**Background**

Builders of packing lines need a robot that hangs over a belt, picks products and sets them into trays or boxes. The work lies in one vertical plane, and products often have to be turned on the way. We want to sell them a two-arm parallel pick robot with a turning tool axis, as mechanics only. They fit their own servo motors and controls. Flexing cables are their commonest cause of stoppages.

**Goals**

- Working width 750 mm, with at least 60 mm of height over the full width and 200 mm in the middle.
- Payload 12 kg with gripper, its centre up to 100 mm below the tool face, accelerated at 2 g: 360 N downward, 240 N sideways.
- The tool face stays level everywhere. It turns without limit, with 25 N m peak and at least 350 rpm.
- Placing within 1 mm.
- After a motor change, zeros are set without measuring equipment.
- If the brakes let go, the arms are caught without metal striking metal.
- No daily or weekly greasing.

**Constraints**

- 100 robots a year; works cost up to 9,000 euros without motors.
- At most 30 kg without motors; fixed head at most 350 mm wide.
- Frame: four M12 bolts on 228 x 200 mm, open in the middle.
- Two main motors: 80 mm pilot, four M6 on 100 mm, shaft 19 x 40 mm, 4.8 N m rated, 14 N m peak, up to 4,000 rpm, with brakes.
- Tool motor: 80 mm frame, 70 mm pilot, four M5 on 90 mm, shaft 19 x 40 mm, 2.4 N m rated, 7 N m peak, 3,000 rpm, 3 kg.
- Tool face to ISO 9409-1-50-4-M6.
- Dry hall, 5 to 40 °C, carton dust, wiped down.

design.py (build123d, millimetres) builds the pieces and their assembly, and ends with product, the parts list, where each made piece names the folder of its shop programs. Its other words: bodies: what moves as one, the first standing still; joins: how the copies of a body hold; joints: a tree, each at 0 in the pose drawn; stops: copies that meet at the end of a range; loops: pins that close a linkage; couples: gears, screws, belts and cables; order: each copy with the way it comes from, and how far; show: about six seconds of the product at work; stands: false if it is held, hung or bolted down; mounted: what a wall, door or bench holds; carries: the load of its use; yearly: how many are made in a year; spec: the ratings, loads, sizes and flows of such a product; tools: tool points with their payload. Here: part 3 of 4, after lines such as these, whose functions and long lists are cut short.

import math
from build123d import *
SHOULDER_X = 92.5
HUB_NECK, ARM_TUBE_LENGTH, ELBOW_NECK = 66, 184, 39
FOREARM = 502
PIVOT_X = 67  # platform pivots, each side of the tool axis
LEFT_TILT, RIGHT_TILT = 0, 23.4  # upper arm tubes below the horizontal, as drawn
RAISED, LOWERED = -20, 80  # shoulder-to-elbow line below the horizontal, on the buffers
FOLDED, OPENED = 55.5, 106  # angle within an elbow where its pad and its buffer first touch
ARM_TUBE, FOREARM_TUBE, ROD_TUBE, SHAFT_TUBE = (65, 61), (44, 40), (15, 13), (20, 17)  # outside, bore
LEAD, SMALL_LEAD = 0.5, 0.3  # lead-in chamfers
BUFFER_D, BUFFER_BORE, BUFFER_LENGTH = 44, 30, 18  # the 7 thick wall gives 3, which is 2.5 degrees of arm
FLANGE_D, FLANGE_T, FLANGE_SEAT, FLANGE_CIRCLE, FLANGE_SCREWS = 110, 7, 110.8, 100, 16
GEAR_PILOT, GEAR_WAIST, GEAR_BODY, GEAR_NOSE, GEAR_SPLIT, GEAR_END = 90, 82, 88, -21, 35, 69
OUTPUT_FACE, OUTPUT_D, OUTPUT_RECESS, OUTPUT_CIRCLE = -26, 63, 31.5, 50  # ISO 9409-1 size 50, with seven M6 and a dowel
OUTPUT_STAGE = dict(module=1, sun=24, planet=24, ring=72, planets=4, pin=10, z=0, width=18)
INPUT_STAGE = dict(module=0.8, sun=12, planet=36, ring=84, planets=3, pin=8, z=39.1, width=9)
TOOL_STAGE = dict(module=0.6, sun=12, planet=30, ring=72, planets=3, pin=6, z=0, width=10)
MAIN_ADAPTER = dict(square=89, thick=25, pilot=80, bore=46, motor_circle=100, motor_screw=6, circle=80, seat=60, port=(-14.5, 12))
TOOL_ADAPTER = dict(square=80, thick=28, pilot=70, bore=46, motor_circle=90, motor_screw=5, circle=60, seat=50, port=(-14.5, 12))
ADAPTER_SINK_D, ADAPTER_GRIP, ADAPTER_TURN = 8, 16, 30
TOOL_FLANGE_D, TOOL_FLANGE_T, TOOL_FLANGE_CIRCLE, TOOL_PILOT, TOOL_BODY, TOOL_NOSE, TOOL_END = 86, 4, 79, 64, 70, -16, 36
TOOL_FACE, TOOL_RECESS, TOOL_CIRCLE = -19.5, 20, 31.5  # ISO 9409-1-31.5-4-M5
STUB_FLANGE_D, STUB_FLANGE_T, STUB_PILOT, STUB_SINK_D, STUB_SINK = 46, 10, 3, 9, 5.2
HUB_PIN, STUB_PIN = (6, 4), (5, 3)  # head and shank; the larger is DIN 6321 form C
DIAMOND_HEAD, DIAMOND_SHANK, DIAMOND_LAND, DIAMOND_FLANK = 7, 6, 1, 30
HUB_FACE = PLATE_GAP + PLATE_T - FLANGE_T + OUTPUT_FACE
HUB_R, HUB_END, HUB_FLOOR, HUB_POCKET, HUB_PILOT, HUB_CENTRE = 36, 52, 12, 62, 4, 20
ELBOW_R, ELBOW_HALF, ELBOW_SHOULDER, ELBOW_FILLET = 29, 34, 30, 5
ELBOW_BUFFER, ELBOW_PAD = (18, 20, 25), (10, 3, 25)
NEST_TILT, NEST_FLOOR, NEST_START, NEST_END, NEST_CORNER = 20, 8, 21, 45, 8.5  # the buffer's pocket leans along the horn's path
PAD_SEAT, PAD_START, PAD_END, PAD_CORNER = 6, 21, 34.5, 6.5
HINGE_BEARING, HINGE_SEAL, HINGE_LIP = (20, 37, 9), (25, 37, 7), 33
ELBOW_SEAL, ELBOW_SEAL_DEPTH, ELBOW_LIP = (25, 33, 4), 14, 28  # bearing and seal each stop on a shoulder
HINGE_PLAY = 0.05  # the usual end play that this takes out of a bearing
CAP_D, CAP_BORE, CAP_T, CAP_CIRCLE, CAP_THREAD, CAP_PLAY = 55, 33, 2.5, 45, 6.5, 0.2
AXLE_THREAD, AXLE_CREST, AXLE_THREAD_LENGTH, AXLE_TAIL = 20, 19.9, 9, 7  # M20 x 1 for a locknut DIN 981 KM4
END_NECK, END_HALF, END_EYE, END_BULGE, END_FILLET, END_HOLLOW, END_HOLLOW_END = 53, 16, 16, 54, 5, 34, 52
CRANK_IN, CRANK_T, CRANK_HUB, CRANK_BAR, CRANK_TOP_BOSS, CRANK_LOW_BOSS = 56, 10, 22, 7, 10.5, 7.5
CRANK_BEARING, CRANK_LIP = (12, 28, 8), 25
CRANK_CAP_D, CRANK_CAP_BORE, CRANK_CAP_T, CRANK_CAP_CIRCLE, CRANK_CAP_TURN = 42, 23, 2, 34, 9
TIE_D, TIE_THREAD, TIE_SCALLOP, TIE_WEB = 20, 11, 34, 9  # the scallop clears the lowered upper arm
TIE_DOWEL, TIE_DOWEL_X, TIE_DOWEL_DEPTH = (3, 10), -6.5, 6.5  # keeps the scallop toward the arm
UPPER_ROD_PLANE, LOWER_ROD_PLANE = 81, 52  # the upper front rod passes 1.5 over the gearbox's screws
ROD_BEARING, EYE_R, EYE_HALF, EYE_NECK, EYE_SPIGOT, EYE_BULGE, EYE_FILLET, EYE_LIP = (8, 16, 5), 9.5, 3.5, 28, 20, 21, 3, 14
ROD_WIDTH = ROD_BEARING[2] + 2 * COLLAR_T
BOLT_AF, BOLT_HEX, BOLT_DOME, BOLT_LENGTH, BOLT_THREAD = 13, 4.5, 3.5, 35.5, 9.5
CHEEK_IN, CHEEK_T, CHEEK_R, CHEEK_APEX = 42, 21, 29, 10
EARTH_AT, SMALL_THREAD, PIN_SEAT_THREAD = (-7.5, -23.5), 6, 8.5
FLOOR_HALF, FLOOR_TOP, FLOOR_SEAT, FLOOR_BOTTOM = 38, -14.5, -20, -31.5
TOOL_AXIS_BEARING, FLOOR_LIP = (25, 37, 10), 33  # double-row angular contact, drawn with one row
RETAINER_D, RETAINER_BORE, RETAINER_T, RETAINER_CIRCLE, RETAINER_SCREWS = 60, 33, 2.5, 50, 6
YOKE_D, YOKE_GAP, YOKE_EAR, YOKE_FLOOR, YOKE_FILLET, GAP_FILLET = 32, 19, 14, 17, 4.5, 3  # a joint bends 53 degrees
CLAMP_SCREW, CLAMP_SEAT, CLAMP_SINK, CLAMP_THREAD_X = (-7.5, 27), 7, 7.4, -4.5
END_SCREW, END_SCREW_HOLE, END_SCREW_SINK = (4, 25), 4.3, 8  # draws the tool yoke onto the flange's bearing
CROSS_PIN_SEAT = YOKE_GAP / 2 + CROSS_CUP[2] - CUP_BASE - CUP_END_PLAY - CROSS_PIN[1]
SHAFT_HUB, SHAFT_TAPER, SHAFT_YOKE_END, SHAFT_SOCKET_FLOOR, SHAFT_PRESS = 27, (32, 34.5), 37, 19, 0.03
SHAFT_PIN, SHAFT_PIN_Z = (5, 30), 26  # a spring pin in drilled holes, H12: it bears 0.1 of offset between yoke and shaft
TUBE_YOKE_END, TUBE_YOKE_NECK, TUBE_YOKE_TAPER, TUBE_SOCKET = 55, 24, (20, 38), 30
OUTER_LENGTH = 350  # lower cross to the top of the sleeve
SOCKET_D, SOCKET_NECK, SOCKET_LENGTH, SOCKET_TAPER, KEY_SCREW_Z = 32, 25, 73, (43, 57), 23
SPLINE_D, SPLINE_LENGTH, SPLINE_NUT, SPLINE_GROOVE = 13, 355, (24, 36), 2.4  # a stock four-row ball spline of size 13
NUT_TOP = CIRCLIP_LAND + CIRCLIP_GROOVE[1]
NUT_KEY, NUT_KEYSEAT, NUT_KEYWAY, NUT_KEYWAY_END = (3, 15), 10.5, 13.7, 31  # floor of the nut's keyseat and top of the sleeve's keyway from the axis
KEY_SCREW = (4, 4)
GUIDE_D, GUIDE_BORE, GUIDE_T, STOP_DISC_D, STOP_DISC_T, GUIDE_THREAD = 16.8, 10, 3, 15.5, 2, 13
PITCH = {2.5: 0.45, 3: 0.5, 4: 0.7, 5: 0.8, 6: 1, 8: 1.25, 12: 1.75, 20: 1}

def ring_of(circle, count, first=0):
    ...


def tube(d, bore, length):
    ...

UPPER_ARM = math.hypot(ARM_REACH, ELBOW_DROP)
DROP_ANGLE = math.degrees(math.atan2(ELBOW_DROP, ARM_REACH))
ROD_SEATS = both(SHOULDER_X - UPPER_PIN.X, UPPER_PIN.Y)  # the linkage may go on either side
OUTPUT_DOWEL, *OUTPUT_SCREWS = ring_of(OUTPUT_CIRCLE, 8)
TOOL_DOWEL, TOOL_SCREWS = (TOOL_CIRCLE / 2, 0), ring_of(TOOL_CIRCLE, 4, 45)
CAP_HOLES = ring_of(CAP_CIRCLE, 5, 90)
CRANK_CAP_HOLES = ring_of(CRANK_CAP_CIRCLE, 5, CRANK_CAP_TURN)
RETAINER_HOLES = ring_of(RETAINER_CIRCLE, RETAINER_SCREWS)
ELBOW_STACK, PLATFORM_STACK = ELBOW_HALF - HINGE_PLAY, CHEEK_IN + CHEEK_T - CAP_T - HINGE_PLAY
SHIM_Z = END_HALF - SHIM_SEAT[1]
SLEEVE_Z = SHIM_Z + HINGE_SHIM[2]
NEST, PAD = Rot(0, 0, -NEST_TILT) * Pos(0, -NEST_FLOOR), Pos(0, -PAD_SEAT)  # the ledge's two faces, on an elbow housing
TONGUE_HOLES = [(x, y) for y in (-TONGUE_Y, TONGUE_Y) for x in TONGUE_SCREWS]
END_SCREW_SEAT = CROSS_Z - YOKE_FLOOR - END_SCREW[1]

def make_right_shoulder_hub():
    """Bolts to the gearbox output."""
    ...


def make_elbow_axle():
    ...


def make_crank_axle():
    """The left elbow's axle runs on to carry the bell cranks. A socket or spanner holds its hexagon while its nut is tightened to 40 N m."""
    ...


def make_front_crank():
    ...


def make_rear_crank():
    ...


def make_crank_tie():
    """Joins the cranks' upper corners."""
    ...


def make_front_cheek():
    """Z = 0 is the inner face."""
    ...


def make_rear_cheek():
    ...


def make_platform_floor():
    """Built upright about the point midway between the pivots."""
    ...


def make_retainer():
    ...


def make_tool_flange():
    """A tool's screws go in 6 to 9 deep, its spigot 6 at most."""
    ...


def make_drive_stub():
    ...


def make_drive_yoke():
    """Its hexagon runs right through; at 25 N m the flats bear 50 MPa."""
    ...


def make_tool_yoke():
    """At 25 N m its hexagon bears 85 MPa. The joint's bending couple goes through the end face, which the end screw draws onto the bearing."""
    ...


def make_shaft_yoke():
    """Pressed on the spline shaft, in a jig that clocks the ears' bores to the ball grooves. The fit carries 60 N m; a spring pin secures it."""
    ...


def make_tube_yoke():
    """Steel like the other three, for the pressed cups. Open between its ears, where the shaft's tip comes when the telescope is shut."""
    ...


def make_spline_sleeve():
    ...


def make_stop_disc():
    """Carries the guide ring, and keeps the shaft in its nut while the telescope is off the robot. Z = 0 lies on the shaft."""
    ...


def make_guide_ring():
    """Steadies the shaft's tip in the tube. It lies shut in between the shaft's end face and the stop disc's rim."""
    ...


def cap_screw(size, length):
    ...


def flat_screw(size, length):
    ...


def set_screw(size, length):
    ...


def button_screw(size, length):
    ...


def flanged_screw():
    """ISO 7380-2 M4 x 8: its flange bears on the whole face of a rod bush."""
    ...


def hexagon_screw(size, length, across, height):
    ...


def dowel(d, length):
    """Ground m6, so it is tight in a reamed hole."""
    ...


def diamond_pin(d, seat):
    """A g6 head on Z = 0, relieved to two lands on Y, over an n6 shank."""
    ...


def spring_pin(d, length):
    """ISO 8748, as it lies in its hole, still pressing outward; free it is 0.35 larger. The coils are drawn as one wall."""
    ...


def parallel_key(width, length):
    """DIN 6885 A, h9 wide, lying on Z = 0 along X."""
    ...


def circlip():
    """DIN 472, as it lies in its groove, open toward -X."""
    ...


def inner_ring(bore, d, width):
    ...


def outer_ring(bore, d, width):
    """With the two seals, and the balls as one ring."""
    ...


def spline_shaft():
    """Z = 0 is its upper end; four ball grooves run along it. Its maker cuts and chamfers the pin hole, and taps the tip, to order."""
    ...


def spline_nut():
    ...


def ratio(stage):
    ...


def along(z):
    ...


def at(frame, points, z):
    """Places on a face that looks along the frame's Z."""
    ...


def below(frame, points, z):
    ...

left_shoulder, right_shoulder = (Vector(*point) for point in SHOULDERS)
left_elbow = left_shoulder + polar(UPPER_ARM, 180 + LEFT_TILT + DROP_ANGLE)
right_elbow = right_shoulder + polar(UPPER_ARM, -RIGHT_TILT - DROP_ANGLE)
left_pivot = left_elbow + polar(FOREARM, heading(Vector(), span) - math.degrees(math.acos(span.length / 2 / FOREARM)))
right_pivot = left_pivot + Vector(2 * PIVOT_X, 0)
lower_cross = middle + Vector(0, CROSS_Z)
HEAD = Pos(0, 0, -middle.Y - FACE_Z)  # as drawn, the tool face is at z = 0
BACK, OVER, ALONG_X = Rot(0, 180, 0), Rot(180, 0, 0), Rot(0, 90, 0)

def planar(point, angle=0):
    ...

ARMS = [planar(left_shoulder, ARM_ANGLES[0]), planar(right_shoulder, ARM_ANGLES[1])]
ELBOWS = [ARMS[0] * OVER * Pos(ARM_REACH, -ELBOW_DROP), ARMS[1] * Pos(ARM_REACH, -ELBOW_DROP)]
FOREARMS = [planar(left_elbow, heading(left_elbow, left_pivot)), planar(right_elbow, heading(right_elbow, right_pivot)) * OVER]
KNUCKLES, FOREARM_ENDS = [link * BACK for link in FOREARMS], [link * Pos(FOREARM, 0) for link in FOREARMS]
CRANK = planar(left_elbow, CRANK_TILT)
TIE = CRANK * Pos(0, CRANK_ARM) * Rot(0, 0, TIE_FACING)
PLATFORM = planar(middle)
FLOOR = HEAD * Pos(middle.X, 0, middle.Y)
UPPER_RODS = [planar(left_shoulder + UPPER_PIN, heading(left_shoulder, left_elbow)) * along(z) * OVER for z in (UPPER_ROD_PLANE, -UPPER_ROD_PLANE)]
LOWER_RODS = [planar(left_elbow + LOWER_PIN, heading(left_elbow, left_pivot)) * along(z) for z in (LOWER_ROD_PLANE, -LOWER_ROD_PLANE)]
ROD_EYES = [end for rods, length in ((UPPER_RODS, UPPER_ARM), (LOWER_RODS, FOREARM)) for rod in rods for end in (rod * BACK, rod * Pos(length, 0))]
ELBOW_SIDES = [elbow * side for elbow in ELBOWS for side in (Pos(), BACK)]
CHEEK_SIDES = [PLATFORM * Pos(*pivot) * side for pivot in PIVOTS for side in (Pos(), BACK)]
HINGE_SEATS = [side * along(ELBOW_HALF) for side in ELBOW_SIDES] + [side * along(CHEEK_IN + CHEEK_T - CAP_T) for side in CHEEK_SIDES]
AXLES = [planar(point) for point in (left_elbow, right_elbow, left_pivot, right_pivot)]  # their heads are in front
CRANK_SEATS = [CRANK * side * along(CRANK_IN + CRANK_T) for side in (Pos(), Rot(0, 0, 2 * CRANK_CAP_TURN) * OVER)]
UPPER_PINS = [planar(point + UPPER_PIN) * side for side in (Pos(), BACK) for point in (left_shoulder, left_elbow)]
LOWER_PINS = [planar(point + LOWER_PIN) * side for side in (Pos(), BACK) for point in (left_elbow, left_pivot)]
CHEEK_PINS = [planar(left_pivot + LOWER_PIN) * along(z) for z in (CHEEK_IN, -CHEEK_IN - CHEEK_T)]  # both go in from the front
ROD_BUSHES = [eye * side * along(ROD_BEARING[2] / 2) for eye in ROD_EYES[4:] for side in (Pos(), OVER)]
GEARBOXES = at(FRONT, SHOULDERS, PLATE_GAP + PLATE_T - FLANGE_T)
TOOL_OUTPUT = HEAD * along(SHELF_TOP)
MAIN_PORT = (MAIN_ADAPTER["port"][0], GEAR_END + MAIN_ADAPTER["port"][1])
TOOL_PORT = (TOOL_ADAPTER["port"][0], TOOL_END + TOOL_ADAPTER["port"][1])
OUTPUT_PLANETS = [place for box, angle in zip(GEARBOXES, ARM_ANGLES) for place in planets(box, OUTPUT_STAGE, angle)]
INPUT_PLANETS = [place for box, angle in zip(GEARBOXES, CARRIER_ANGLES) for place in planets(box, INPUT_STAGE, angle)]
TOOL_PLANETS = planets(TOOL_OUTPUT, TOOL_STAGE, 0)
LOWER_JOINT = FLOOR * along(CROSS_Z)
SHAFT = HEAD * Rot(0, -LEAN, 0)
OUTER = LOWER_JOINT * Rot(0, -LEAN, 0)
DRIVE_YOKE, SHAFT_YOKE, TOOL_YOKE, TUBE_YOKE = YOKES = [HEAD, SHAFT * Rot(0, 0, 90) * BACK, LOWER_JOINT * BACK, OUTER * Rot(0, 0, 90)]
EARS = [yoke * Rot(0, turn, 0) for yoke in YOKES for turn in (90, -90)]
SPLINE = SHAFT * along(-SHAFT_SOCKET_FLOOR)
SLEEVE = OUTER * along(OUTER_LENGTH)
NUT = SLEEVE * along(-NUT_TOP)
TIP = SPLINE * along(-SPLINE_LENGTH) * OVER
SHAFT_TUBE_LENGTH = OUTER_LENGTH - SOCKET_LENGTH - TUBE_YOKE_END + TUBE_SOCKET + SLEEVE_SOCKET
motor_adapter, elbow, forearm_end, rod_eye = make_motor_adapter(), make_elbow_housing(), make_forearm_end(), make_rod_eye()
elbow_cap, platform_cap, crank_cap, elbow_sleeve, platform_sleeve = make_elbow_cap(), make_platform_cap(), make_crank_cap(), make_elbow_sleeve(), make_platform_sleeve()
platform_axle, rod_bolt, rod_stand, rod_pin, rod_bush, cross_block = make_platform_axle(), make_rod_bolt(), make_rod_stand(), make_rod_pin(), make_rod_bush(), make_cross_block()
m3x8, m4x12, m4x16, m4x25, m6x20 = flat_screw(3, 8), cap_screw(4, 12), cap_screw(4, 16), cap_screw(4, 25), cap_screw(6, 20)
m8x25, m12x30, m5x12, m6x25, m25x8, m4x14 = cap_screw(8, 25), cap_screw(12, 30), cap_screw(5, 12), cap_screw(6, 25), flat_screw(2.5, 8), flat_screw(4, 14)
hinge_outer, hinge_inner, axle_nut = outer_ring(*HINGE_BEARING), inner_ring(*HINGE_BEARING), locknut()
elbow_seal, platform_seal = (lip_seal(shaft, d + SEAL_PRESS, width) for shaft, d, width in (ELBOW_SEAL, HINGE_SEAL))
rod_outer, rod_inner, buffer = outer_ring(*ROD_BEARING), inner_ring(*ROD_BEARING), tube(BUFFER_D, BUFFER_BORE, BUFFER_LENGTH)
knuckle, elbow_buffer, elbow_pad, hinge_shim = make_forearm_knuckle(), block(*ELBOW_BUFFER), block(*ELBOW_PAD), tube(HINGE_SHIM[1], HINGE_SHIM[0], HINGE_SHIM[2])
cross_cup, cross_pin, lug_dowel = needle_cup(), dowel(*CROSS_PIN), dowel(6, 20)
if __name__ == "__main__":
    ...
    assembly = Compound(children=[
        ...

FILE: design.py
        ARMS[1] * make_right_shoulder_hub(),  # Right shoulder hub-1
        *[arm * Pos(*OUTPUT_DOWEL, HUB_FACE) * diamond_pin(*HUB_PIN) for arm in ARMS],  # Hub dowel
        *[place * m6x20 for arm in ARMS for place in below(arm, OUTPUT_SCREWS, HUB_FACE - HUB_FLOOR)],  # Hub screw
        *[arm * Pos(HUB_NECK, 0) * ALONG_X * tube(*ARM_TUBE, ARM_TUBE_LENGTH) for arm in ARMS],  # Upper arm tube
        *[place * elbow for place in ELBOWS],  # Elbow housing
        *[place * NEST * Pos(-NEST_START, 0) * elbow_buffer for place in ELBOWS],  # Elbow buffer
        *[place * PAD * Pos(-PAD_START, 0) * OVER * elbow_pad for place in ELBOWS],  # Elbow pad
        *[place * knuckle for place in KNUCKLES],  # Forearm knuckle
        *[place * forearm_end for place in FOREARM_ENDS],  # Forearm end
        *[link * Pos(END_NECK, 0) * ALONG_X * tube(*FOREARM_TUBE, FOREARM - 2 * END_NECK) for link in FOREARMS],  # Forearm tube
        AXLES[0] * make_crank_axle(),  # Crank axle-1
        AXLES[1] * make_elbow_axle(),  # Elbow axle-1
        *[axle * platform_axle for axle in AXLES[2:]],  # Platform axle
        *[axle * along(-half) * OVER * axle_nut for axle, half in zip(AXLES, 2 * [ELBOW_STACK] + 2 * [PLATFORM_STACK])],  # Axle nut
        *[side * along(SHIM_Z) * hinge_shim for side in ELBOW_SIDES + CHEEK_SIDES],  # Hinge shim
        *[side * along(SLEEVE_Z) * elbow_sleeve for side in ELBOW_SIDES],  # Elbow sleeve
        *[side * along(SLEEVE_Z) * platform_sleeve for side in CHEEK_SIDES],  # Platform sleeve
        *[side * along(ELBOW_HALF - ELBOW_SEAL_DEPTH) * elbow_seal for side in ELBOW_SIDES],  # Elbow seal
        *[side * along(CHEEK_IN) * platform_seal for side in CHEEK_SIDES],  # Platform seal
        *[seat * along(-HINGE_BEARING[2]) * hinge_outer for seat in HINGE_SEATS],  # Hinge bearing outer
        *[seat * along(-HINGE_BEARING[2] - HINGE_PLAY) * hinge_inner for seat in HINGE_SEATS],  # Hinge bearing inner
        *[seat * elbow_cap for seat in HINGE_SEATS[:4]],  # Elbow cap
        *[seat * platform_cap for seat in HINGE_SEATS[4:]],  # Platform cap
        *[place * m3x8 for seat in HINGE_SEATS for place in at(seat, CAP_HOLES, CAP_T)],  # Cap screw

        CRANK * along(CRANK_IN) * make_front_crank(),  # Front crank-1
        CRANK * along(-CRANK_IN) * make_rear_crank(),  # Rear crank-1
        TIE * make_crank_tie(),  # Crank tie-1
        TIE * Pos(TIE_DOWEL_X, 0, CRANK_IN - TIE_DOWEL_DEPTH + LEAD) * dowel(*TIE_DOWEL),  # Tie dowel-1
        *[seat * along(-CRANK_BEARING[2]) * outer_ring(*CRANK_BEARING) for seat in CRANK_SEATS],  # Crank bearing outer
        *[seat * along(-CRANK_BEARING[2]) * inner_ring(*CRANK_BEARING) for seat in CRANK_SEATS],  # Crank bearing inner
        *[seat * crank_cap for seat in CRANK_SEATS],  # Crank cap
        *[place * m25x8 for seat in CRANK_SEATS for place in at(seat, CRANK_CAP_HOLES, CRANK_CAP_T)],  # Crank cap screw
        *[seat * tube(18, 6.4, 1.6) for seat in CRANK_SEATS],  # Crank washer
        *[seat * along(1.6) * hexagon_screw(6, 12, 10, 4) for seat in CRANK_SEATS],  # Crank bolt
        *[place * rod_eye for place in ROD_EYES],  # Rod eye
        *[rod * Pos(EYE_NECK, 0) * ALONG_X * tube(*ROD_TUBE, UPPER_ARM - 2 * EYE_NECK) for rod in UPPER_RODS],  # Upper rod tube
        *[rod * Pos(EYE_NECK, 0) * ALONG_X * tube(*ROD_TUBE, FOREARM - 2 * EYE_NECK) for rod in LOWER_RODS],  # Lower rod tube
        *[eye * along(-ROD_BEARING[2] / 2) * rod_outer for eye in ROD_EYES],  # Rod bearing outer
        *[eye * along(-ROD_BEARING[2] / 2) * rod_inner for eye in ROD_EYES],  # Rod bearing inner
        *[pin * along(CRANK_IN + CRANK_T) * rod_stand for pin in UPPER_PINS],  # Rod stand
        *[pin * along(UPPER_ROD_PLANE + ROD_BEARING[2] / 2) * rod_bolt for pin in UPPER_PINS],  # Rod bolt
        *[pin * along(CRANK_IN + CRANK_T) * rod_pin for pin in LOWER_PINS[::2]],  # Rod pin
        *[pin * along(CHEEK_T) * rod_pin for pin in CHEEK_PINS],  # Rod pin
        *[place * rod_bush for place in ROD_BUSHES],  # Rod bush
        *[pin * along(LOWER_ROD_PLANE - ROD_WIDTH / 2) * OVER * flanged_screw() for pin in LOWER_PINS[::2]],  # Crank pin screw
        *[pin * OVER * flat_screw(4, 10) for pin in CHEEK_PINS],  # Cheek pin screw

        PLATFORM * along(CHEEK_IN) * make_front_cheek(),  # Front cheek-1
        PLATFORM * along(-CHEEK_IN) * make_rear_cheek(),  # Rear cheek-1
        *[PLATFORM * Pos(*EARTH_AT) * side * along(CHEEK_IN + CHEEK_T) * button_screw(3, 5) for side in (Pos(), BACK)],  # Earthing screw
        FLOOR * make_platform_floor(),  # Platform floor-1
        *[place * m4x14 for place in below(FLOOR, TONGUE_HOLES, FLOOR_BOTTOM)],  # Floor screw
        FLOOR * along(FLOOR_SEAT - TOOL_AXIS_BEARING[2]) * outer_ring(*TOOL_AXIS_BEARING),  # Flange bearing outer-1
        FLOOR * along(FLOOR_SEAT - TOOL_AXIS_BEARING[2]) * inner_ring(*TOOL_AXIS_BEARING),  # Flange bearing inner-1
        FLOOR * along(FLOOR_SEAT) * make_retainer(),  # Retainer-1
        *[place * m3x8 for place in at(FLOOR, RETAINER_HOLES, FLOOR_SEAT + RETAINER_T)],  # Retainer screw
        FLOOR * make_tool_flange(),  # Tool flange-1

        HEAD * make_drive_stub(),  # Drive stub-1
        TOOL_OUTPUT * Pos(*TOOL_DOWEL, TOOL_FACE) * diamond_pin(*STUB_PIN),  # Stub dowel-1
        *[place * m5x12 for place in below(TOOL_OUTPUT, TOOL_SCREWS, TOOL_FACE - STUB_FLANGE_T + STUB_SINK)],  # Stub screw
        DRIVE_YOKE * make_drive_yoke(),  # Drive yoke-1
        SHAFT_YOKE * make_shaft_yoke(),  # Shaft yoke-1
        TOOL_YOKE * make_tool_yoke(),  # Tool yoke-1
        TUBE_YOKE * make_tube_yoke(),  # Tube yoke-1
        *[yoke * Pos(CLAMP_SEAT, *CLAMP_SCREW) * ALONG_X * cap_screw(4, 18) for yoke in (DRIVE_YOKE, TOOL_YOKE)],  # Yoke clamp screw
        FLOOR * along(END_SCREW_SEAT) * OVER * cap_screw(*END_SCREW),  # Yoke end screw-1
        SHAFT_YOKE * Pos(-SHAFT_PIN[1] / 2, 0, SHAFT_PIN_Z) * ALONG_X * spring_pin(*SHAFT_PIN),  # Shaft pin-1
        *[joint * cross_block for joint in (HEAD, LOWER_JOINT)],  # Cross block
        *[ear * along(YOKE_GAP / 2) * cross_cup for ear in EARS],  # Cross cup
        *[ear * along(CROSS_PIN_SEAT) * cross_pin for ear in EARS],  # Cross pin

        SPLINE * spline_shaft(),  # Spline shaft-1
        NUT * spline_nut(),  # Spline nut-1
        SLEEVE * make_spline_sleeve(),  # Spline sleeve-1
        NUT * circlip(),  # Nut circlip-1
        NUT * Pos(NUT_KEYSEAT, 0, -SPLINE_NUT[1] / 2) * ALONG_X * parallel_key(*NUT_KEY),  # Nut key-1
        SLEEVE * Pos(NUT_KEYSEAT + NUT_KEY[0] + KEY_SCREW[1], 0, -KEY_SCREW_Z) * ALONG_X * set_screw(*KEY_SCREW),  # Key screw-1
        OUTER * along(TUBE_YOKE_END - TUBE_SOCKET) * tube(*SHAFT_TUBE, SHAFT_TUBE_LENGTH),  # Telescope tube-1
        TIP * make_guide_ring(),  # Guide ring-1
        TIP * make_stop_disc(),  # Stop disc-1
        TIP * along(GUIDE_T + STOP_DISC_T) * flat_screw(5, 16),  # Guide screw-1
    ])


# ================================================================ the product
def n(name, *numbers):
    return [f"{name}-{k}" for k in numbers]


def run(name, first, last):
    return n(name, *range(first, last + 1))


def spot(place):
    return [round(v, 4) for v in place.position]


def way(place, direction=(0, 0, 1)):
    return [round(v, 6) for v in (place * Pos(*direction)).position - place.position]


def made(name, material, finish, **more):
    return {name: {"folder": name.lower().replace(" ", "_"), "material": material, "finish": finish, **more}}


def bought(name, what, finish=None, **more):
    return {name: {"bought": what, **({"finish": finish} if finish else {}), **more}}


def bearing(name, what, grams=None):
    return {**bought(f"{name} outer", what, SEALED, material=BALL_STEEL, **({"grams": grams * 0.7} if grams else {})),
            **bought(f"{name} inner", what, DARK_STEEL, material=BALL_STEEL, **({"grams": grams * 0.3} if grams else {}))}


def carbon(name, size, length):
    grams = round(1.55e-3 * math.pi / 4 * (size[0] ** 2 - size[1] ** 2) * length)
    return bought(name, f"carbon fibre tube {size[0]} x {size[1]}, cut to {length:.1f}", CARBON, material="carbon fibre", grams=grams)


def urethane(name, stock, hardness, length, area):
    return bought(name, f"polyurethane {stock}, {hardness}, cut to {length}", "black rubber", material="TPU", grams=round(1.15e-3 * area * length, 1))


def locating_pin(name, head, seat, grams):
    what = f"diamond locating pin, hardened, head {head} g6 x {DIAMOND_HEAD}, shank {seat} n6 x {DIAMOND_SHANK}"
    return bought(name, what, "steel", material="steel", grams=grams)


def thread(size, start, end, male=False):
    return {"male": male, "d": size, "pitch": PITCH[size], "from": list(start), "to": list(end)}


def holes(size, points, z0, z1):
    return [thread(size, (x, y, z0), (x, y, z1)) for x, y in points]


def hub_thread(port, reach):
    return [thread(4, (port[0], 0.6, port[1]), (port[0], reach, port[1]))]


def axle_thread(half):
    return [thread(AXLE_THREAD, (0, 0, AXLE_THREAD_LENGTH - half - AXLE_TAIL), (0, 0, -half - AXLE_TAIL), True)]


def hinge(name, on, moves, place, axis=(0, 1, 0), **more):
    return {"name": name, "type": "hinge", "on": on, "moves": moves, "at": spot(place), "axis": list(axis), **more}


def put(copies, direction, travel):
    return {"put": copies, "from": list(direction), "travel": travel}


def group(name, first, *steps):
    return {"group": name, "steps": [{"put": first}, *steps]}


def back(direction):
    return [-v for v in direction]


ALU, HARD_ALU, STAINLESS, STEEL, BALL_STEEL = "aluminium 6061-T6", "aluminium 7075-T6", "stainless steel 303", "alloy steel 42CrMo4", "bearing steel 100Cr6"
SILVER, RED, BLACK = "#c4c4c6 anodised aluminium", "#b3141f anodised aluminium", "#0e0e10 anodised aluminium"
CARBON, SEALED, DARK_STEEL, BRIGHT, NICKEL = "#2c2d2b plastic", "#3c3c3e plastic", "#4a4b4d steel", "stainless steel", "nickel-plated steel"
GEARBOX = "planetary gearbox 32:1, flange output ISO 9409-1-50, 100 N m rated, 200 peak, 3 arcmin"
TOOL_GEARS = "planetary gearbox 7:1, flange output ISO 9409-1-31.5, 15 N m rated, 25 peak"
BALL_SPLINE = f"ball spline {SPLINE_D} x {SPLINE_LENGTH}, four rows, with sealed, keyed nut {SPLINE_NUT[0]} x {SPLINE_NUT[1]} (SSP13A type), 21 N m dynamic, 39 static"
CLAMP_THREAD = [thread(4, (0, 0, 0), (0, 0, -12), True)]
TO_FRONT, TO_REAR, ABOVE, BELOW = (0, -1, 0), (0, 1, 0), (0, 0, 1), (0, 0, -1)
SIDES = ("left", "right")
SHOULDER_AXES = [(0, -1, 0), (0, 1, 0)]  # a positive turn lowers the arm
SHOULDER_POSE = [LEFT_TILT + DROP_ANGLE, RIGHT_TILT + DROP_ANGLE]
ELBOW_POSE = [(shoulder - elbow).get_angle(pivot - elbow) for shoulder, elbow, pivot in ((left_shoulder, left_elbow, left_pivot), (right_shoulder, right_elbow, right_pivot))]
FULL_SWING = 560.2  # between the crosses, with one arm raised and the other lowered to its buffer
LENGTH_NOW = lower_cross.length
SHORTEST = OUTER_LENGTH + SHAFT_YOKE_END  # between the crosses
LONGEST = SHAFT_SOCKET_FLOOR + SPLINE_LENGTH + OUTER_LENGTH - NUT_TOP - SPLINE_NUT[1]
HUBS = ["Left shoulder hub-1", "Right shoulder hub-1"]
YOKE_COPIES = ["Drive yoke-1", "Shaft yoke-1", "Tool yoke-1", "Tube yoke-1"]
AXLE_COPIES = ["Crank axle-1", "Elbow axle-1", *n("Platform axle", 1, 2)]
HINGE_SEALS, HINGE_CAPS, HINGE_SLEEVES = (run(f"Elbow {part}", 1, 4) + run(f"Platform {part}", 1, 4) for part in ("seal", "cap", "sleeve"))
RODS = ["upper front rod", "upper rear rod", "lower front rod", "lower rear rod"]
ROD_TUBES = n("Upper rod tube", 1, 2) + n("Lower rod tube", 1, 2)


def gearbox_parts(k):
    """All the parts of main gearbox k, the fixed ones first."""
    fixed = [f"{name}-{k}" for name in ("Gearbox housing", "Gearbox input housing", "Input bearing outer", "Output seal", "Input seal")] + n("Output bearing outer", 2 * k - 1, 2 * k)
    turning = [f"{name}-{k}" for name in ("Gearbox output", "Gearbox carrier", "Clamping hub", "Clamping hub screw", "Input bearing inner")]
    return fixed + turning + n("Output bearing inner", 2 * k - 1, 2 * k) + run("Output planet", 4 * k - 3, 4 * k) + run("Input planet", 3 * k - 2, 3 * k)


def hinge_housing(*seats):
    return [copy for i in seats for copy in (HINGE_SEALS[i - 1], f"Hinge bearing outer-{i}", HINGE_CAPS[i - 1], *run("Cap screw", 5 * i - 4, 5 * i))]


bodies = {"head": ["Front plate-1"]}
joints, couples = [], []
for k, side in enumerate(SIDES, 1):
    axis, name, shoulder, pair = SHOULDER_AXES[k - 1], f"A{k}", GEARBOXES[k - 1], (2 * k - 1, 2 * k)
    bodies[f"{side} upper arm"] = [HUBS[k - 1], f"Hub dowel-{k}", f"Upper arm tube-{k}", f"Elbow housing-{k}", f"Gearbox output-{k}", *n("Output bearing inner", *pair),
                                   f"Elbow buffer-{k}", f"Elbow pad-{k}", *run("Hub screw", 7 * k - 6, 7 * k), *hinge_housing(*pair)]
    bodies[f"{side} forearm"] = [f"Forearm knuckle-{k}", f"Forearm end-{k}", f"Forearm tube-{k}", f"Platform axle-{k}", *n("Axle nut", k, k + 2), *n("Elbow sleeve", *pair),
                                 *n("Platform sleeve", *pair), *[copy for piece in ("Hinge bearing inner", "Hinge shim") for copy in n(piece, *pair, 2 * k + 3, 2 * k + 4)]]
    bodies[f"{name} carrier"] = [f"Gearbox carrier-{k}"]
    bodies[f"{name} input"] = [f"Clamping hub-{k}", f"Clamping hub screw-{k}", f"Input bearing inner-{k}"]
    # One arm swings from buffer to buffer while the other keeps the crosses FULL_SWING apart. Where both rise or sink together, the elbows stop them:
    # pads and buffers first touch with the crosses 400 and 632 apart, and squeezed they leave the telescope 7 and 8 short of its ends.
    # At the drives' 200 N m a pad bears 7 kN and a buffer 5; 12 kg dropped from the carrying height puts 25 J and up to 9 kN into each buffer.
    # They are no stop for full speed: the controller keeps the work area inside them.
    # As sold nothing holds the arms, and they hang on the elbows' buffers; in use the buyer's motors and brakes hold them
    joints += [hinge(name, "head", f"{side} upper arm", shoulder, axis, range=[round(end - SHOULDER_POSE[k - 1], 2) for end in (RAISED, LOWERED)],
                     after={"telescope": round(FULL_SWING - LENGTH_NOW, 2)}, holds_by="load"),
               hinge(f"{name} carrier", "head", f"{name} carrier", shoulder, axis),
               hinge(f"{name} input", "head", f"{name} input", shoulder, axis),
               hinge(f"{side} elbow", f"{side} upper arm", f"{side} forearm", ELBOWS[k - 1], SHOULDER_AXES[2 - k], range=[round(end - ELBOW_POSE[k - 1], 2) for end in (FOLDED, OPENED)])]
    couples += [{"follows": f"{name} carrier", "drive": name, "ratio": ratio(OUTPUT_STAGE), "between": [f"Gearbox carrier-{k}", f"Gearbox output-{k}"], "unit": True},
                {"follows": f"{name} input", "drive": f"{name} carrier", "ratio": ratio(INPUT_STAGE), "between": [f"Clamping hub-{k}", f"Gearbox carrier-{k}"], "unit": True}]
    for piece, stage, places, on, drive, holder in (("Output planet", OUTPUT_STAGE, OUTPUT_PLANETS, f"{side} upper arm", name, f"Gearbox output-{k}"),
                                                    ("Input planet", INPUT_STAGE, INPUT_PLANETS, f"{name} carrier", f"{name} carrier", f"Gearbox carrier-{k}")):
        for i in range(stage["planets"] * (k - 1), stage["planets"] * k):
            body = f"{piece.lower()} {i + 1}"
            bodies[body] = [f"{piece}-{i + 1}"]
            joints.append(hinge(body, on, body, places[i], axis))
            couples.append({"follows": body, "drive": drive, "ratio": -stage["ring"] / stage["planet"], "between": [f"{piece}-{i + 1}", holder], "unit": True})
bodies["left forearm"] += ["Crank axle-1", *n("Crank bearing inner", 1, 2), *n("Crank washer", 1, 2), *n("Crank bolt", 1, 2)]
bodies["right forearm"] += ["Elbow axle-1"]
bodies["bell crank"] = ["Front crank-1", "Rear crank-1", "Crank tie-1", "Tie dowel-1", *n("Crank bearing outer", 1, 2), *n("Crank cap", 1, 2), *run("Crank cap screw", 1, 10),
                        *n("Rod stand", 2, 4), *n("Rod bolt", 2, 4), *n("Rod pin", 1, 2), *n("Rod bush", 1, 2, 5, 6), *n("Crank pin screw", 1, 2),
                        *n("Rod bearing inner", 2, 4, 5, 7)]
for k, rod in enumerate(RODS, 1):
    bodies[rod] = [ROD_TUBES[k - 1], *n("Rod eye", 2 * k - 1, 2 * k), *n("Rod bearing outer", 2 * k - 1, 2 * k)]
bodies["platform"] = ["Front cheek-1", "Rear cheek-1", "Platform floor-1", *run("Floor screw", 1, 6), *n("Earthing screw", 1, 2), "Flange bearing outer-1", "Retainer-1",
                      *run("Retainer screw", 1, RETAINER_SCREWS), *hinge_housing(5, 6, 7, 8), *n("Rod pin", 3, 4), *n("Cheek pin screw", 1, 2),
                      *n("Rod bush", 3, 4, 7, 8), *n("Rod bearing inner", 6, 8)]


def yoke_parts(k):
    return [YOKE_COPIES[k - 1], *n("Cross cup", 2 * k - 1, 2 * k)]


bodies["drive shaft"] = ["Tool gearbox output-1", *n("Tool output bearing inner", 1, 2), "Drive stub-1", "Stub dowel-1", *run("Stub screw", 1, 4), "Yoke clamp screw-1", *yoke_parts(1)]
bodies["A3 input"] = ["Tool clamping hub-1", "Tool hub screw-1", "Tool input bearing inner-1"]
bodies["upper cross"] = ["Cross block-1", *run("Cross pin", 1, 4)]
bodies["spline shaft"] = ["Spline shaft-1", "Shaft pin-1", "Guide ring-1", "Stop disc-1", "Guide screw-1", *yoke_parts(2)]
bodies["telescope tube"] = ["Spline sleeve-1", "Spline nut-1", "Nut circlip-1", "Nut key-1", "Key screw-1", "Telescope tube-1", *yoke_parts(4)]
bodies["lower cross"] = ["Cross block-2", *run("Cross pin", 5, 8)]
bodies["tool flange"] = ["Tool flange-1", "Flange bearing inner-1", "Yoke end screw-1", "Yoke clamp screw-2", *yoke_parts(3)]
joints += [hinge("left pivot", "left forearm", "platform", planar(left_pivot)),
           hinge("bell crank", "left forearm", "bell crank", CRANK),
           *[hinge(rod, on, rod, place) for rod, on, place in zip(RODS, ("head", "head", "bell crank", "bell crank"), UPPER_RODS + LOWER_RODS)],
           hinge("A3", "head", "drive shaft", TOOL_OUTPUT, ABOVE),
           hinge("A3 input", "head", "A3 input", TOOL_OUTPUT, ABOVE),
           hinge("upper cross", "drive shaft", "upper cross", HEAD, (1, 0, 0)),
           hinge("shaft swing", "upper cross", "spline shaft", HEAD),
           {"name": "telescope", "type": "slide", "on": "spline shaft", "moves": "telescope tube", "at": spot(SLEEVE), "axis": back(way(SHAFT)),
            "range": [round(SHORTEST - LENGTH_NOW, 2), round(LONGEST - LENGTH_NOW, 2)]},
           hinge("tool flange", "platform", "tool flange", FLOOR * along(FLOOR_SEAT - TOOL_AXIS_BEARING[2] / 2), ABOVE),
           hinge("lower cross", "tool flange", "lower cross", LOWER_JOINT, (1, 0, 0))]
couples.append({"follows": "A3 input", "drive": "A3", "ratio": ratio(TOOL_STAGE), "between": ["Tool clamping hub-1", "Tool gearbox output-1"], "unit": True})
for i, place in enumerate(TOOL_PLANETS, 1):
    body = f"tool planet {i}"
    bodies[body] = [f"Tool planet-{i}"]
    joints.append(hinge(body, "drive shaft", body, place, ABOVE))
    couples.append({"follows": body, "drive": "A3", "ratio": -TOOL_STAGE["ring"] / TOOL_STAGE["planet"], "between": [f"Tool planet-{i}", "Tool gearbox output-1"], "unit": True})


def lug_steps(first, outward):
    return [put(run("Lug dowel", 4 * first - 3, 4 * first), outward, 30), put(n("Mounting lug", 2 * first - 1, 2 * first), outward, 40),
            put(run("Lug screw", 4 * first - 3, 4 * first), back(outward), 40)]


def bonded(tube_copy, ends, link):
    """A carbon tube with a fitting bonded into each end, in a length jig."""
    along_link = way(link, (1, 0, 0))
    return [{"put": [tube_copy]}, put([ends[0]], back(along_link), 45), put([ends[1]], along_link, 45)]


def cross_steps(k):
    """Two pins go through the ears of yoke k into the block, and a needle cup is pressed over each."""
    return [put([f"{piece}-{i}"], way(EARS[i - 1]), 14) for piece in ("Cross pin", "Cross cup") for i in (2 * k - 1, 2 * k)]


def seat_steps(i):
    """Seal, bearing and cap of hinge seat i are fitted on the press; the sleeve then stays in the seal's lip."""
    out, elbow = way(HINGE_SEATS[i - 1]), i < 5
    inward = [[round(-12 * v) for v in out], [round(70 * v, 3) for v in way(ELBOWS[(i - 1) // 2 % 2], (1, 0, 0))]]
    return [put([HINGE_SEALS[i - 1]], out if elbow else back(out), 20), put([f"Hinge bearing outer-{i}", f"Hinge bearing inner-{i}"], out, 20),
            put([HINGE_CAPS[i - 1]], out, 15), put(run("Cap screw", 5 * i - 4, 5 * i), out, 15),
            {"put": [HINGE_SLEEVES[i - 1]], "path": inward} if elbow else put([HINGE_SLEEVES[i - 1]], back(out), 20)]


def arm_steps(k):
    """An upper arm is bolted on with its dowel and its elbow's stops and bearings in; the forearm's eyes, with their shims greased in, slide between the sleeves."""
    upper_arm = bonded(f"Upper arm tube-{k}", [f"@hub {k}", f"@elbow {k}"], ARMS[k - 1])
    upper_arm.insert(2, group(f"elbow {k}", [f"Elbow housing-{k}"], put([f"Elbow buffer-{k}"], way(ELBOWS[k - 1] * NEST, (0, 1, 0)), 60),
                              put([f"Elbow pad-{k}"], way(ELBOWS[k - 1], (0, -1, 0)), 30), *seat_steps(2 * k - 1), *seat_steps(2 * k)))
    upper_arm.insert(1, group(f"hub {k}", [HUBS[k - 1]], put([f"Hub dowel-{k}"], TO_FRONT, 20)))
    forearm = bonded(f"Forearm tube-{k}", [f"Forearm knuckle-{k}", f"Forearm end-{k}"], FOREARMS[k - 1])
    forearm += [put([f"Hinge shim-{i}"], way(HINGE_SEATS[i - 1]), 15) for i in (2 * k - 1, 2 * k, 2 * k + 3, 2 * k + 4)]
    return [{"group": f"upper arm {k}", "steps": upper_arm}, put([f"@upper arm {k}"], TO_REAR, 120), put(run("Hub screw", 7 * k - 6, 7 * k), TO_REAR, 90),
            {"group": f"forearm {k}", "steps": forearm}, put([f"@forearm {k}"], way(FOREARMS[k - 1], (0, -1, 0)), 120),
            *[step for i in (k, k + 2) for step in (put([AXLE_COPIES[i - 1]], TO_FRONT, 150), put([f"Axle nut-{i}"], TO_REAR, 40))]]


def rod_group(k):
    eyes = (2 * k - 1, 2 * k)
    steps = bonded(ROD_TUBES[k - 1], n("Rod eye", *eyes), (UPPER_RODS + LOWER_RODS)[k - 1])
    steps += [put([f"Rod bearing outer-{i}", f"Rod bearing inner-{i}"], way(ROD_EYES[i - 1]), 15) for i in eyes]
    if k > 2:
        steps += [put([f"Rod bush-{i}"], way(ROD_BUSHES[i - 1]), 10) for i in range(4 * k - 11, 4 * k - 7)]
    return {"group": RODS[k - 1], "steps": steps}


def crank_group(k, piece, out):
    """A crank with its bearing and its lower rod."""
    return group(f"crank {k}", [piece], put([f"Crank bearing outer-{k}", f"Crank bearing inner-{k}"], out, 20), put([f"Crank cap-{k}"], out, 10),
                 put(run("Crank cap screw", 5 * k - 4, 5 * k), out, 15), put([f"Rod pin-{k}"], out, 30), rod_group(k + 2), put([f"@{RODS[k + 1]}"], back(out), 30),
                 put([f"Crank pin screw-{k}"], back(out), 15))


def crank_steps(k, piece, out):
    """A crank slides onto the axle with its rod raised, and then swings it into the cheek's slot."""
    return [crank_group(k, piece, out), {**put([f"@crank {k}"], out, 60), "turn": {"at": spot(CRANK), "axis": list(TO_FRONT), "angle": 6}},
            put([f"Crank washer-{k}"], out, 10), put([f"Crank bolt-{k}"], out, 20),
            {"put": [f"Rod pin-{k + 2}"], "path": [[0, -22, 0], [30, 0, 25], [0, -200, 0]]}, put([f"Cheek pin screw-{k}"], TO_REAR, 15)]


def upper_rod_steps(k, out):
    return [put(n("Rod stand", 2 * k - 1, 2 * k), out, 15), rod_group(k), put([f"@{RODS[k - 1]}"], out, 60), put(n("Rod bolt", 2 * k - 1, 2 * k), out, 45)]


UP_SHAFT = way(SHAFT)
TOOL_GEARBOX_PARTS = ["Tool gearbox housing-1", "Tool gearbox output-1", *run("Tool planet", 1, 3), "Tool clamping hub-1", "Tool hub screw-1", *n("Tool output bearing outer", 1, 2),
                      *n("Tool output bearing inner", 1, 2), "Tool input bearing outer-1", "Tool input bearing inner-1", "Tool output seal-1", "Tool input seal-1"]
order = [
    {"put": ["Front plate-1"]}, *lug_steps(1, TO_FRONT), put(["Rating plate-1"], TO_FRONT, 10),
    put(n("Bridge dowel", 1, 2), TO_REAR, 25), put(["Bridge-1"], TO_REAR, 30), put(run("Bridge screw", 1, 4), TO_REAR, 30),
    *[step for k, post in enumerate(n("Head spacer", 1, 2) + n("Stop post", 1, 2), 1)
      for step in (group(f"post {k}", [post], put([f"Buffer-{k}"], TO_REAR, 100)), put([f"@post {k}"], TO_REAR, 20), put([f"Head screw-{k}"], TO_FRONT, 50))],
    put(gearbox_parts(1), TO_FRONT, 60), put(gearbox_parts(2), TO_FRONT, 60), put(run("Flange screw", 1, 2 * FLANGE_SCREWS), TO_FRONT, 25),
    put(n("Motor adapter", 1, 2), TO_FRONT, 30), put(run("Adapter screw", 1, 8), TO_FRONT, 40),
    group("tool drive", TOOL_GEARBOX_PARTS, group("stub", ["Drive stub-1"], put(["Stub dowel-1"], ABOVE, 20)), put(["@stub"], BELOW, 20),
          put(run("Stub screw", 1, 4), BELOW, 25)),
    put(["@tool drive"], ABOVE, 120), put(run("Tool gearbox screw", 1, 8), ABOVE, 60), put(["Tool motor adapter-1"], ABOVE, 30), put(run("Adapter screw", 9, 12), ABOVE, 40),
    {"group": "telescope", "steps": [
        {"put": ["Spline shaft-1", "Spline nut-1"]}, put(["Nut key-1"], way(SLEEVE, (1, 0, 0)), 10),
        put(["Spline sleeve-1"], back(UP_SHAFT), 300), put(["Nut circlip-1"], UP_SHAFT, 120), put(["Key screw-1"], way(SLEEVE, (1, 0, 0)), 15),
        group("guide", ["Stop disc-1"], put(["Guide ring-1"], UP_SHAFT, 10)), put(["@guide"], back(UP_SHAFT), 15),
        put(["Guide screw-1"], back(UP_SHAFT), 20), put(["Telescope tube-1"], back(UP_SHAFT), 230), put(["Tube yoke-1"], back(UP_SHAFT), 45),
        put(["Shaft yoke-1"], UP_SHAFT, 35), put(["Shaft pin-1"], way(SHAFT_YOKE, (1, 0, 0)), 35),
        put(["Cross block-1"], ABOVE, 25), *cross_steps(2), put(["Drive yoke-1"], ABOVE, 25), *cross_steps(1),
        put(["Cross block-2"], BELOW, 25), *cross_steps(4), put(["Tool yoke-1"], BELOW, 25), *cross_steps(3)]},
    {"group": "platform", "steps": [
        {"put": ["Platform floor-1"]}, put(["Flange bearing outer-1", "Flange bearing inner-1"], ABOVE, 25), put(["Retainer-1"], ABOVE, 15),
        put(run("Retainer screw", 1, RETAINER_SCREWS), ABOVE, 15), put(["Tool flange-1"], BELOW, 40),
        put(["@telescope"], ABOVE, 30), put(["Yoke end screw-1"], BELOW, 45), put(["Yoke clamp screw-2"], way(TOOL_YOKE, (1, 0, 0)), 35),
        group("front cheek", ["Front cheek-1"], *seat_steps(5), *seat_steps(7)), put(["@front cheek"], TO_FRONT, 30),
        group("rear cheek", ["Rear cheek-1"], *seat_steps(6), *seat_steps(8)), put(["@rear cheek"], TO_REAR, 30), put(run("Floor screw", 1, 6), BELOW, 25),
        put(["Earthing screw-1"], TO_FRONT, 10), put(["Earthing screw-2"], TO_REAR, 10)]},
    put(["@platform"], BELOW, 120), put(["Yoke clamp screw-1"], way(DRIVE_YOKE, (1, 0, 0)), 25),
    *arm_steps(1), *arm_steps(2),
    group("rear plate", ["Rear plate-1"], *lug_steps(2, TO_REAR)), put(["@rear plate"], TO_REAR, 30), put(n("Head screw", 5, 6), TO_REAR, 50), put(n("Shelf screw", 1, 2), TO_REAR, 40),
    *crank_steps(1, "Front crank-1", TO_FRONT), group("tie", ["Crank tie-1"], put(["Tie dowel-1"], TO_FRONT, 15)), put(["@tie"], TO_REAR, 20), *upper_rod_steps(1, TO_FRONT),
    *crank_steps(2, "Rear crank-1", TO_REAR), *upper_rod_steps(2, TO_REAR),
]


def reach(x, z):
    """The shoulder moves that put the point midway between the platform's pivots at x, z from the head's middle."""
    moves = {}
    for k, outward in ((1, -x), (2, x)):
        across = outward + PIVOT_X - SHOULDER_X
        far = math.hypot(across, z)
        angle = math.atan2(-z, across) - math.acos((UPPER_ARM ** 2 + far ** 2 - FOREARM ** 2) / (2 * UPPER_ARM * far))
        moves[f"A{k}"] = round(math.degrees(angle) - SHOULDER_POSE[k - 1], 1)
    return moves


STROKE, PICK_Z, CARRY_Z = 375, -465, -420  # half the working width; the platform's pivots below the shoulders

# Electrics: the mechanism carries no motor, board, sensor or cable. The buyer's cabinet feeds three servo drives from
# 400 V three-phase and the brakes from 24 V; its two-channel stop removes torque and closes the brakes.
# A1, A2: 1.5 kW, 4.8 N m rated, 3000 rpm (4000 at most), with brake and absolute encoder; through 32:1 that is 750 degrees a second at most.
# With 12 kg a shoulder carries 48 N m at rest and 146 at 2 g; the drives are limited to the gearboxes' 200.
# A3: 0.75 kW, 2.4 N m rated, 3000 rpm, with absolute encoder; through 7:1 that is 430 rpm. Its drive is limited to 25 N m.
# The buyer's frame leaves room for the tool motor between the plates, and a guard keeps hands from the linkage.
product = {
    "name": "Two-arm parallel pick robot",
    "yearly": 100,
    "pieces": {
        **made("Front plate", ALU, SILVER, threads=holes(6, ROD_SEATS, 0, PIN_SEAT_THREAD)), **made("Rear plate", ALU, SILVER, threads=holes(6, ROD_SEATS, 0, PIN_SEAT_THREAD)),
        **made("Mounting lug", ALU, SILVER), **made("Head spacer", HARD_ALU, SILVER), **made("Stop post", HARD_ALU, SILVER), **made("Bridge", ALU, SILVER),
        **made("Rating plate", "aluminium 5052-H32", BLACK), **made("Motor adapter", ALU, SILVER), **made("Tool motor adapter", ALU, SILVER),
        **made("Left shoulder hub", HARD_ALU, SILVER), **made("Right shoulder hub", HARD_ALU, SILVER),
        **made("Elbow housing", HARD_ALU, SILVER), **made("Forearm knuckle", HARD_ALU, BLACK), **made("Forearm end", HARD_ALU, BLACK),
        **made("Elbow cap", ALU, SILVER), **made("Platform cap", ALU, RED, folder="elbow_cap"), **made("Elbow sleeve", HARD_ALU, BLACK), **made("Platform sleeve", HARD_ALU, BLACK),
        **made("Elbow axle", STAINLESS, BRIGHT, threads=axle_thread(ELBOW_STACK)), **made("Crank axle", STAINLESS, BRIGHT, threads=axle_thread(ELBOW_STACK)),
        **made("Platform axle", STEEL, "blackened steel", threads=axle_thread(PLATFORM_STACK)),
        **made("Front crank", HARD_ALU, SILVER), **made("Rear crank", HARD_ALU, SILVER), **made("Crank cap", ALU, SILVER),
        **made("Crank tie", HARD_ALU, SILVER, threads=[thread(6, (0, 0, end * CRANK_IN), (0, 0, end * (CRANK_IN - TIE_THREAD))) for end in (1, -1)]),
        **made("Rod eye", HARD_ALU, BLACK), **made("Rod stand", STAINLESS, BRIGHT),
        **made("Rod bolt", STAINLESS, "polished stainless steel", threads=[thread(6, (0, 0, BOLT_THREAD - BOLT_LENGTH), (0, 0, -BOLT_LENGTH), True)]),
        **made("Rod pin", STAINLESS, BRIGHT), **made("Rod bush", STAINLESS, BRIGHT),
        **made("Front cheek", ALU, RED), **made("Rear cheek", ALU, RED),
        **made("Platform floor", ALU, RED), **made("Retainer", ALU, SILVER), **made("Tool flange", STEEL, NICKEL),
        **made("Drive stub", STEEL, NICKEL), **made("Drive yoke", STEEL, NICKEL), **made("Shaft yoke", STEEL, NICKEL), **made("Tool yoke", STEEL, NICKEL),
        **made("Tube yoke", STEEL, NICKEL), **made("Cross block", STEEL, "blackened steel"),
        **made("Spline sleeve", HARD_ALU, SILVER), **made("Guide ring", "acetal (POM)", "white plastic"), **made("Stop disc", STEEL, "blackened steel"),

        **bought("Gearbox housing", GEARBOX, DARK_STEEL, material="steel", grams=800),
        **bought("Gearbox input housing", GEARBOX, SILVER, material="aluminium", grams=400, threads=holes(4, ring_of(MAIN_ADAPTER["circle"], 4, ADAPTER_TURN), GEAR_END, GEAR_END - 11)),
        **bought("Gearbox output", GEARBOX, "steel", material="steel", grams=850, threads=holes(6, OUTPUT_SCREWS, OUTPUT_FACE, OUTPUT_FACE + 10)),
        **bought("Gearbox carrier", GEARBOX, "steel", material="steel", grams=220), **bought("Output planet", GEARBOX, "steel", material="steel", grams=52),
        **bought("Input planet", GEARBOX, "steel", material="steel", grams=42),
        **bought("Clamping hub", GEARBOX, DARK_STEEL, material="steel", grams=170, threads=hub_thread(MAIN_PORT, 12)), **bought("Clamping hub screw", GEARBOX, "blackened steel", material="steel", grams=2, threads=CLAMP_THREAD),
        **bearing("Output bearing", GEARBOX, 110), **bearing("Input bearing", GEARBOX, 80),
        **bought("Output seal", GEARBOX, "black rubber", material="rubber NBR", grams=12), **bought("Input seal", GEARBOX, "black rubber", material="rubber NBR", grams=8),
        **bought("Tool gearbox housing", TOOL_GEARS, DARK_STEEL, material="steel", grams=800, threads=holes(4, ring_of(TOOL_ADAPTER["circle"], 4, ADAPTER_TURN), TOOL_END, TOOL_END - 11.5)),
        **bought("Tool gearbox output", TOOL_GEARS, "steel", material="steel", grams=300, threads=holes(5, TOOL_SCREWS, TOOL_FACE, TOOL_FACE + 10)),
        **bought("Tool planet", TOOL_GEARS, "steel", material="steel", grams=18),
        **bought("Tool clamping hub", TOOL_GEARS, DARK_STEEL, material="steel", grams=160, threads=hub_thread(TOOL_PORT, 12)),
        **bought("Tool hub screw", TOOL_GEARS, "blackened steel", material="steel", grams=2, threads=CLAMP_THREAD),
        **bearing("Tool output bearing", TOOL_GEARS, 33), **bearing("Tool input bearing", TOOL_GEARS, 42),
        **bought("Tool output seal", TOOL_GEARS, "black rubber", material="rubber NBR", grams=4), **bought("Tool input seal", TOOL_GEARS, "black rubber", material="rubber NBR", grams=4),
        **bought("Spline shaft", BALL_SPLINE, "chrome", material="steel", grams=350, threads=holes(5, [(0, 0)], -SPLINE_LENGTH, GUIDE_THREAD - SPLINE_LENGTH)),
        **bought("Spline nut", BALL_SPLINE, "steel", material="steel", grams=70),
        **bought("Nut circlip", "circlip for bores DIN 472 24 x 1.2", "blackened steel", material="spring steel", grams=1.5, flexible=True),
        **bought("Nut key", "parallel key DIN 6885 A 3 x 3 x 15", "steel", material="steel", grams=1),
        **carbon("Upper arm tube", ARM_TUBE, ARM_TUBE_LENGTH), **carbon("Forearm tube", FOREARM_TUBE, FOREARM - 2 * END_NECK), **carbon("Telescope tube", SHAFT_TUBE, SHAFT_TUBE_LENGTH),
        **carbon("Upper rod tube", ROD_TUBE, UPPER_ARM - 2 * EYE_NECK), **carbon("Lower rod tube", ROD_TUBE, FOREARM - 2 * EYE_NECK),
        **bearing("Hinge bearing", "ball bearing 6904-2RS 20 x 37 x 9", 37), **bearing("Crank bearing", "BEARING 6001"), **bearing("Rod bearing", "BEARING 688"),
        **bearing("Flange bearing", "double-row angular-contact ball bearing 3805-2RS 25 x 37 x 10", 32),
        **bought("Elbow seal", "radial shaft seal 25 x 33 x 4", "#5a5a5c rubber", material="rubber NBR", grams=3),
        **bought("Platform seal", "radial shaft seal 25 x 37 x 7", "#5a5a5c rubber", material="rubber NBR", grams=6),
        **bought("Axle nut", "locknut DIN 981 KM4, M20 x 1", "blackened steel", material="steel", grams=19, threads=holes(AXLE_THREAD, [(0, 0)], 0, 6)),
        **bought("Hinge shim", "shim ring DIN 988 20 x 28 x 1, ground, graded from 0.8 to 1.2 in steps of 0.01", "steel", material="spring steel", grams=2.3),
        **urethane("Buffer", f"tube {BUFFER_D} x {BUFFER_BORE}", "95 Shore A", BUFFER_LENGTH, math.pi / 4 * (BUFFER_D ** 2 - BUFFER_BORE ** 2)),
        **urethane("Elbow buffer", f"bar {ELBOW_BUFFER[2]} x {ELBOW_BUFFER[1]}", "95 Shore A", ELBOW_BUFFER[0], ELBOW_BUFFER[2] * ELBOW_BUFFER[1]),
        **urethane("Elbow pad", f"strip {ELBOW_PAD[2]} x {ELBOW_PAD[1]}", "60 Shore D", ELBOW_PAD[0], ELBOW_PAD[2] * ELBOW_PAD[1]),
        **bought("Cross cup", "needle bearing cup for universal joints 6 x 10 x 6.5, full complement, sealed", "steel", material=BALL_STEEL, grams=2.4),
        **bought("Cross pin", "hardened and ground needle roller 6 x 12", "steel", material=BALL_STEEL, grams=2.6),
        **bought("Crank pin screw", "flanged button head screw ISO 7380-2 M4 x 8", BRIGHT, material="stainless steel", grams=1.5, threads=[thread(4, (0, 0, 0), (0, 0, -8), True)]),
        **bought("Crank washer", "washer ISO 7093 M6, 18 x 1.6", BRIGHT, material="stainless steel", grams=2.8),
        **bought("Lug dowel", "ISO2338 6x20"), **bought("Bridge dowel", "ISO2338 5x16", "blackened steel"), **bought("Tie dowel", "ISO2338 3x10"),
        **locating_pin("Hub dowel", *HUB_PIN, 1.5), **locating_pin("Stub dowel", *STUB_PIN, 1),
        **bought("Shaft pin", "coiled spring pin ISO 8748 5 x 30, heavy duty", "blackened steel", material="spring steel", grams=3.4),
        # Steel screws are class 12.9, black or in zinc flake; stainless ones are A2-70. All screws, bolts and nuts go in with medium thread-locker.
        **{name: {"bought": size, "finish": "blackened steel"} for name, size in {
            "Adapter screw": "ISO4762 M4x25", "Hub screw": "ISO4762 M6x20", "Stub screw": "ISO4762 M5x12", "Yoke end screw": "ISO4762 M4x25",
            "Guide screw": "ISO10642 M5x16"}.items()},
        **{name: {"bought": size, "finish": "zinc steel"} for name, size in {
            "Flange screw": "ISO4762 M4x16", "Tool gearbox screw": "ISO4762 M4x12", "Yoke clamp screw": "ISO4762 M4x18"}.items()},
        **{name: {"bought": size, "finish": BRIGHT} for name, size in {
            "Lug screw": "ISO4762 M8x25", "Head screw": "ISO4762 M12x30", "Bridge screw": "ISO4762 M6x20", "Shelf screw": "ISO4762 M6x25",
            "Cap screw": "ISO10642 M3x8", "Crank cap screw": "ISO10642 M2.5x8",
            "Crank bolt": "ISO4017 M6x12", "Cheek pin screw": "ISO10642 M4x10",
            "Earthing screw": "ISO7380 M3x5", "Floor screw": "ISO10642 M4x14", "Retainer screw": "ISO10642 M3x8", "Key screw": "ISO4026 M4x4"}.items()},
    },
    "bodies": bodies,
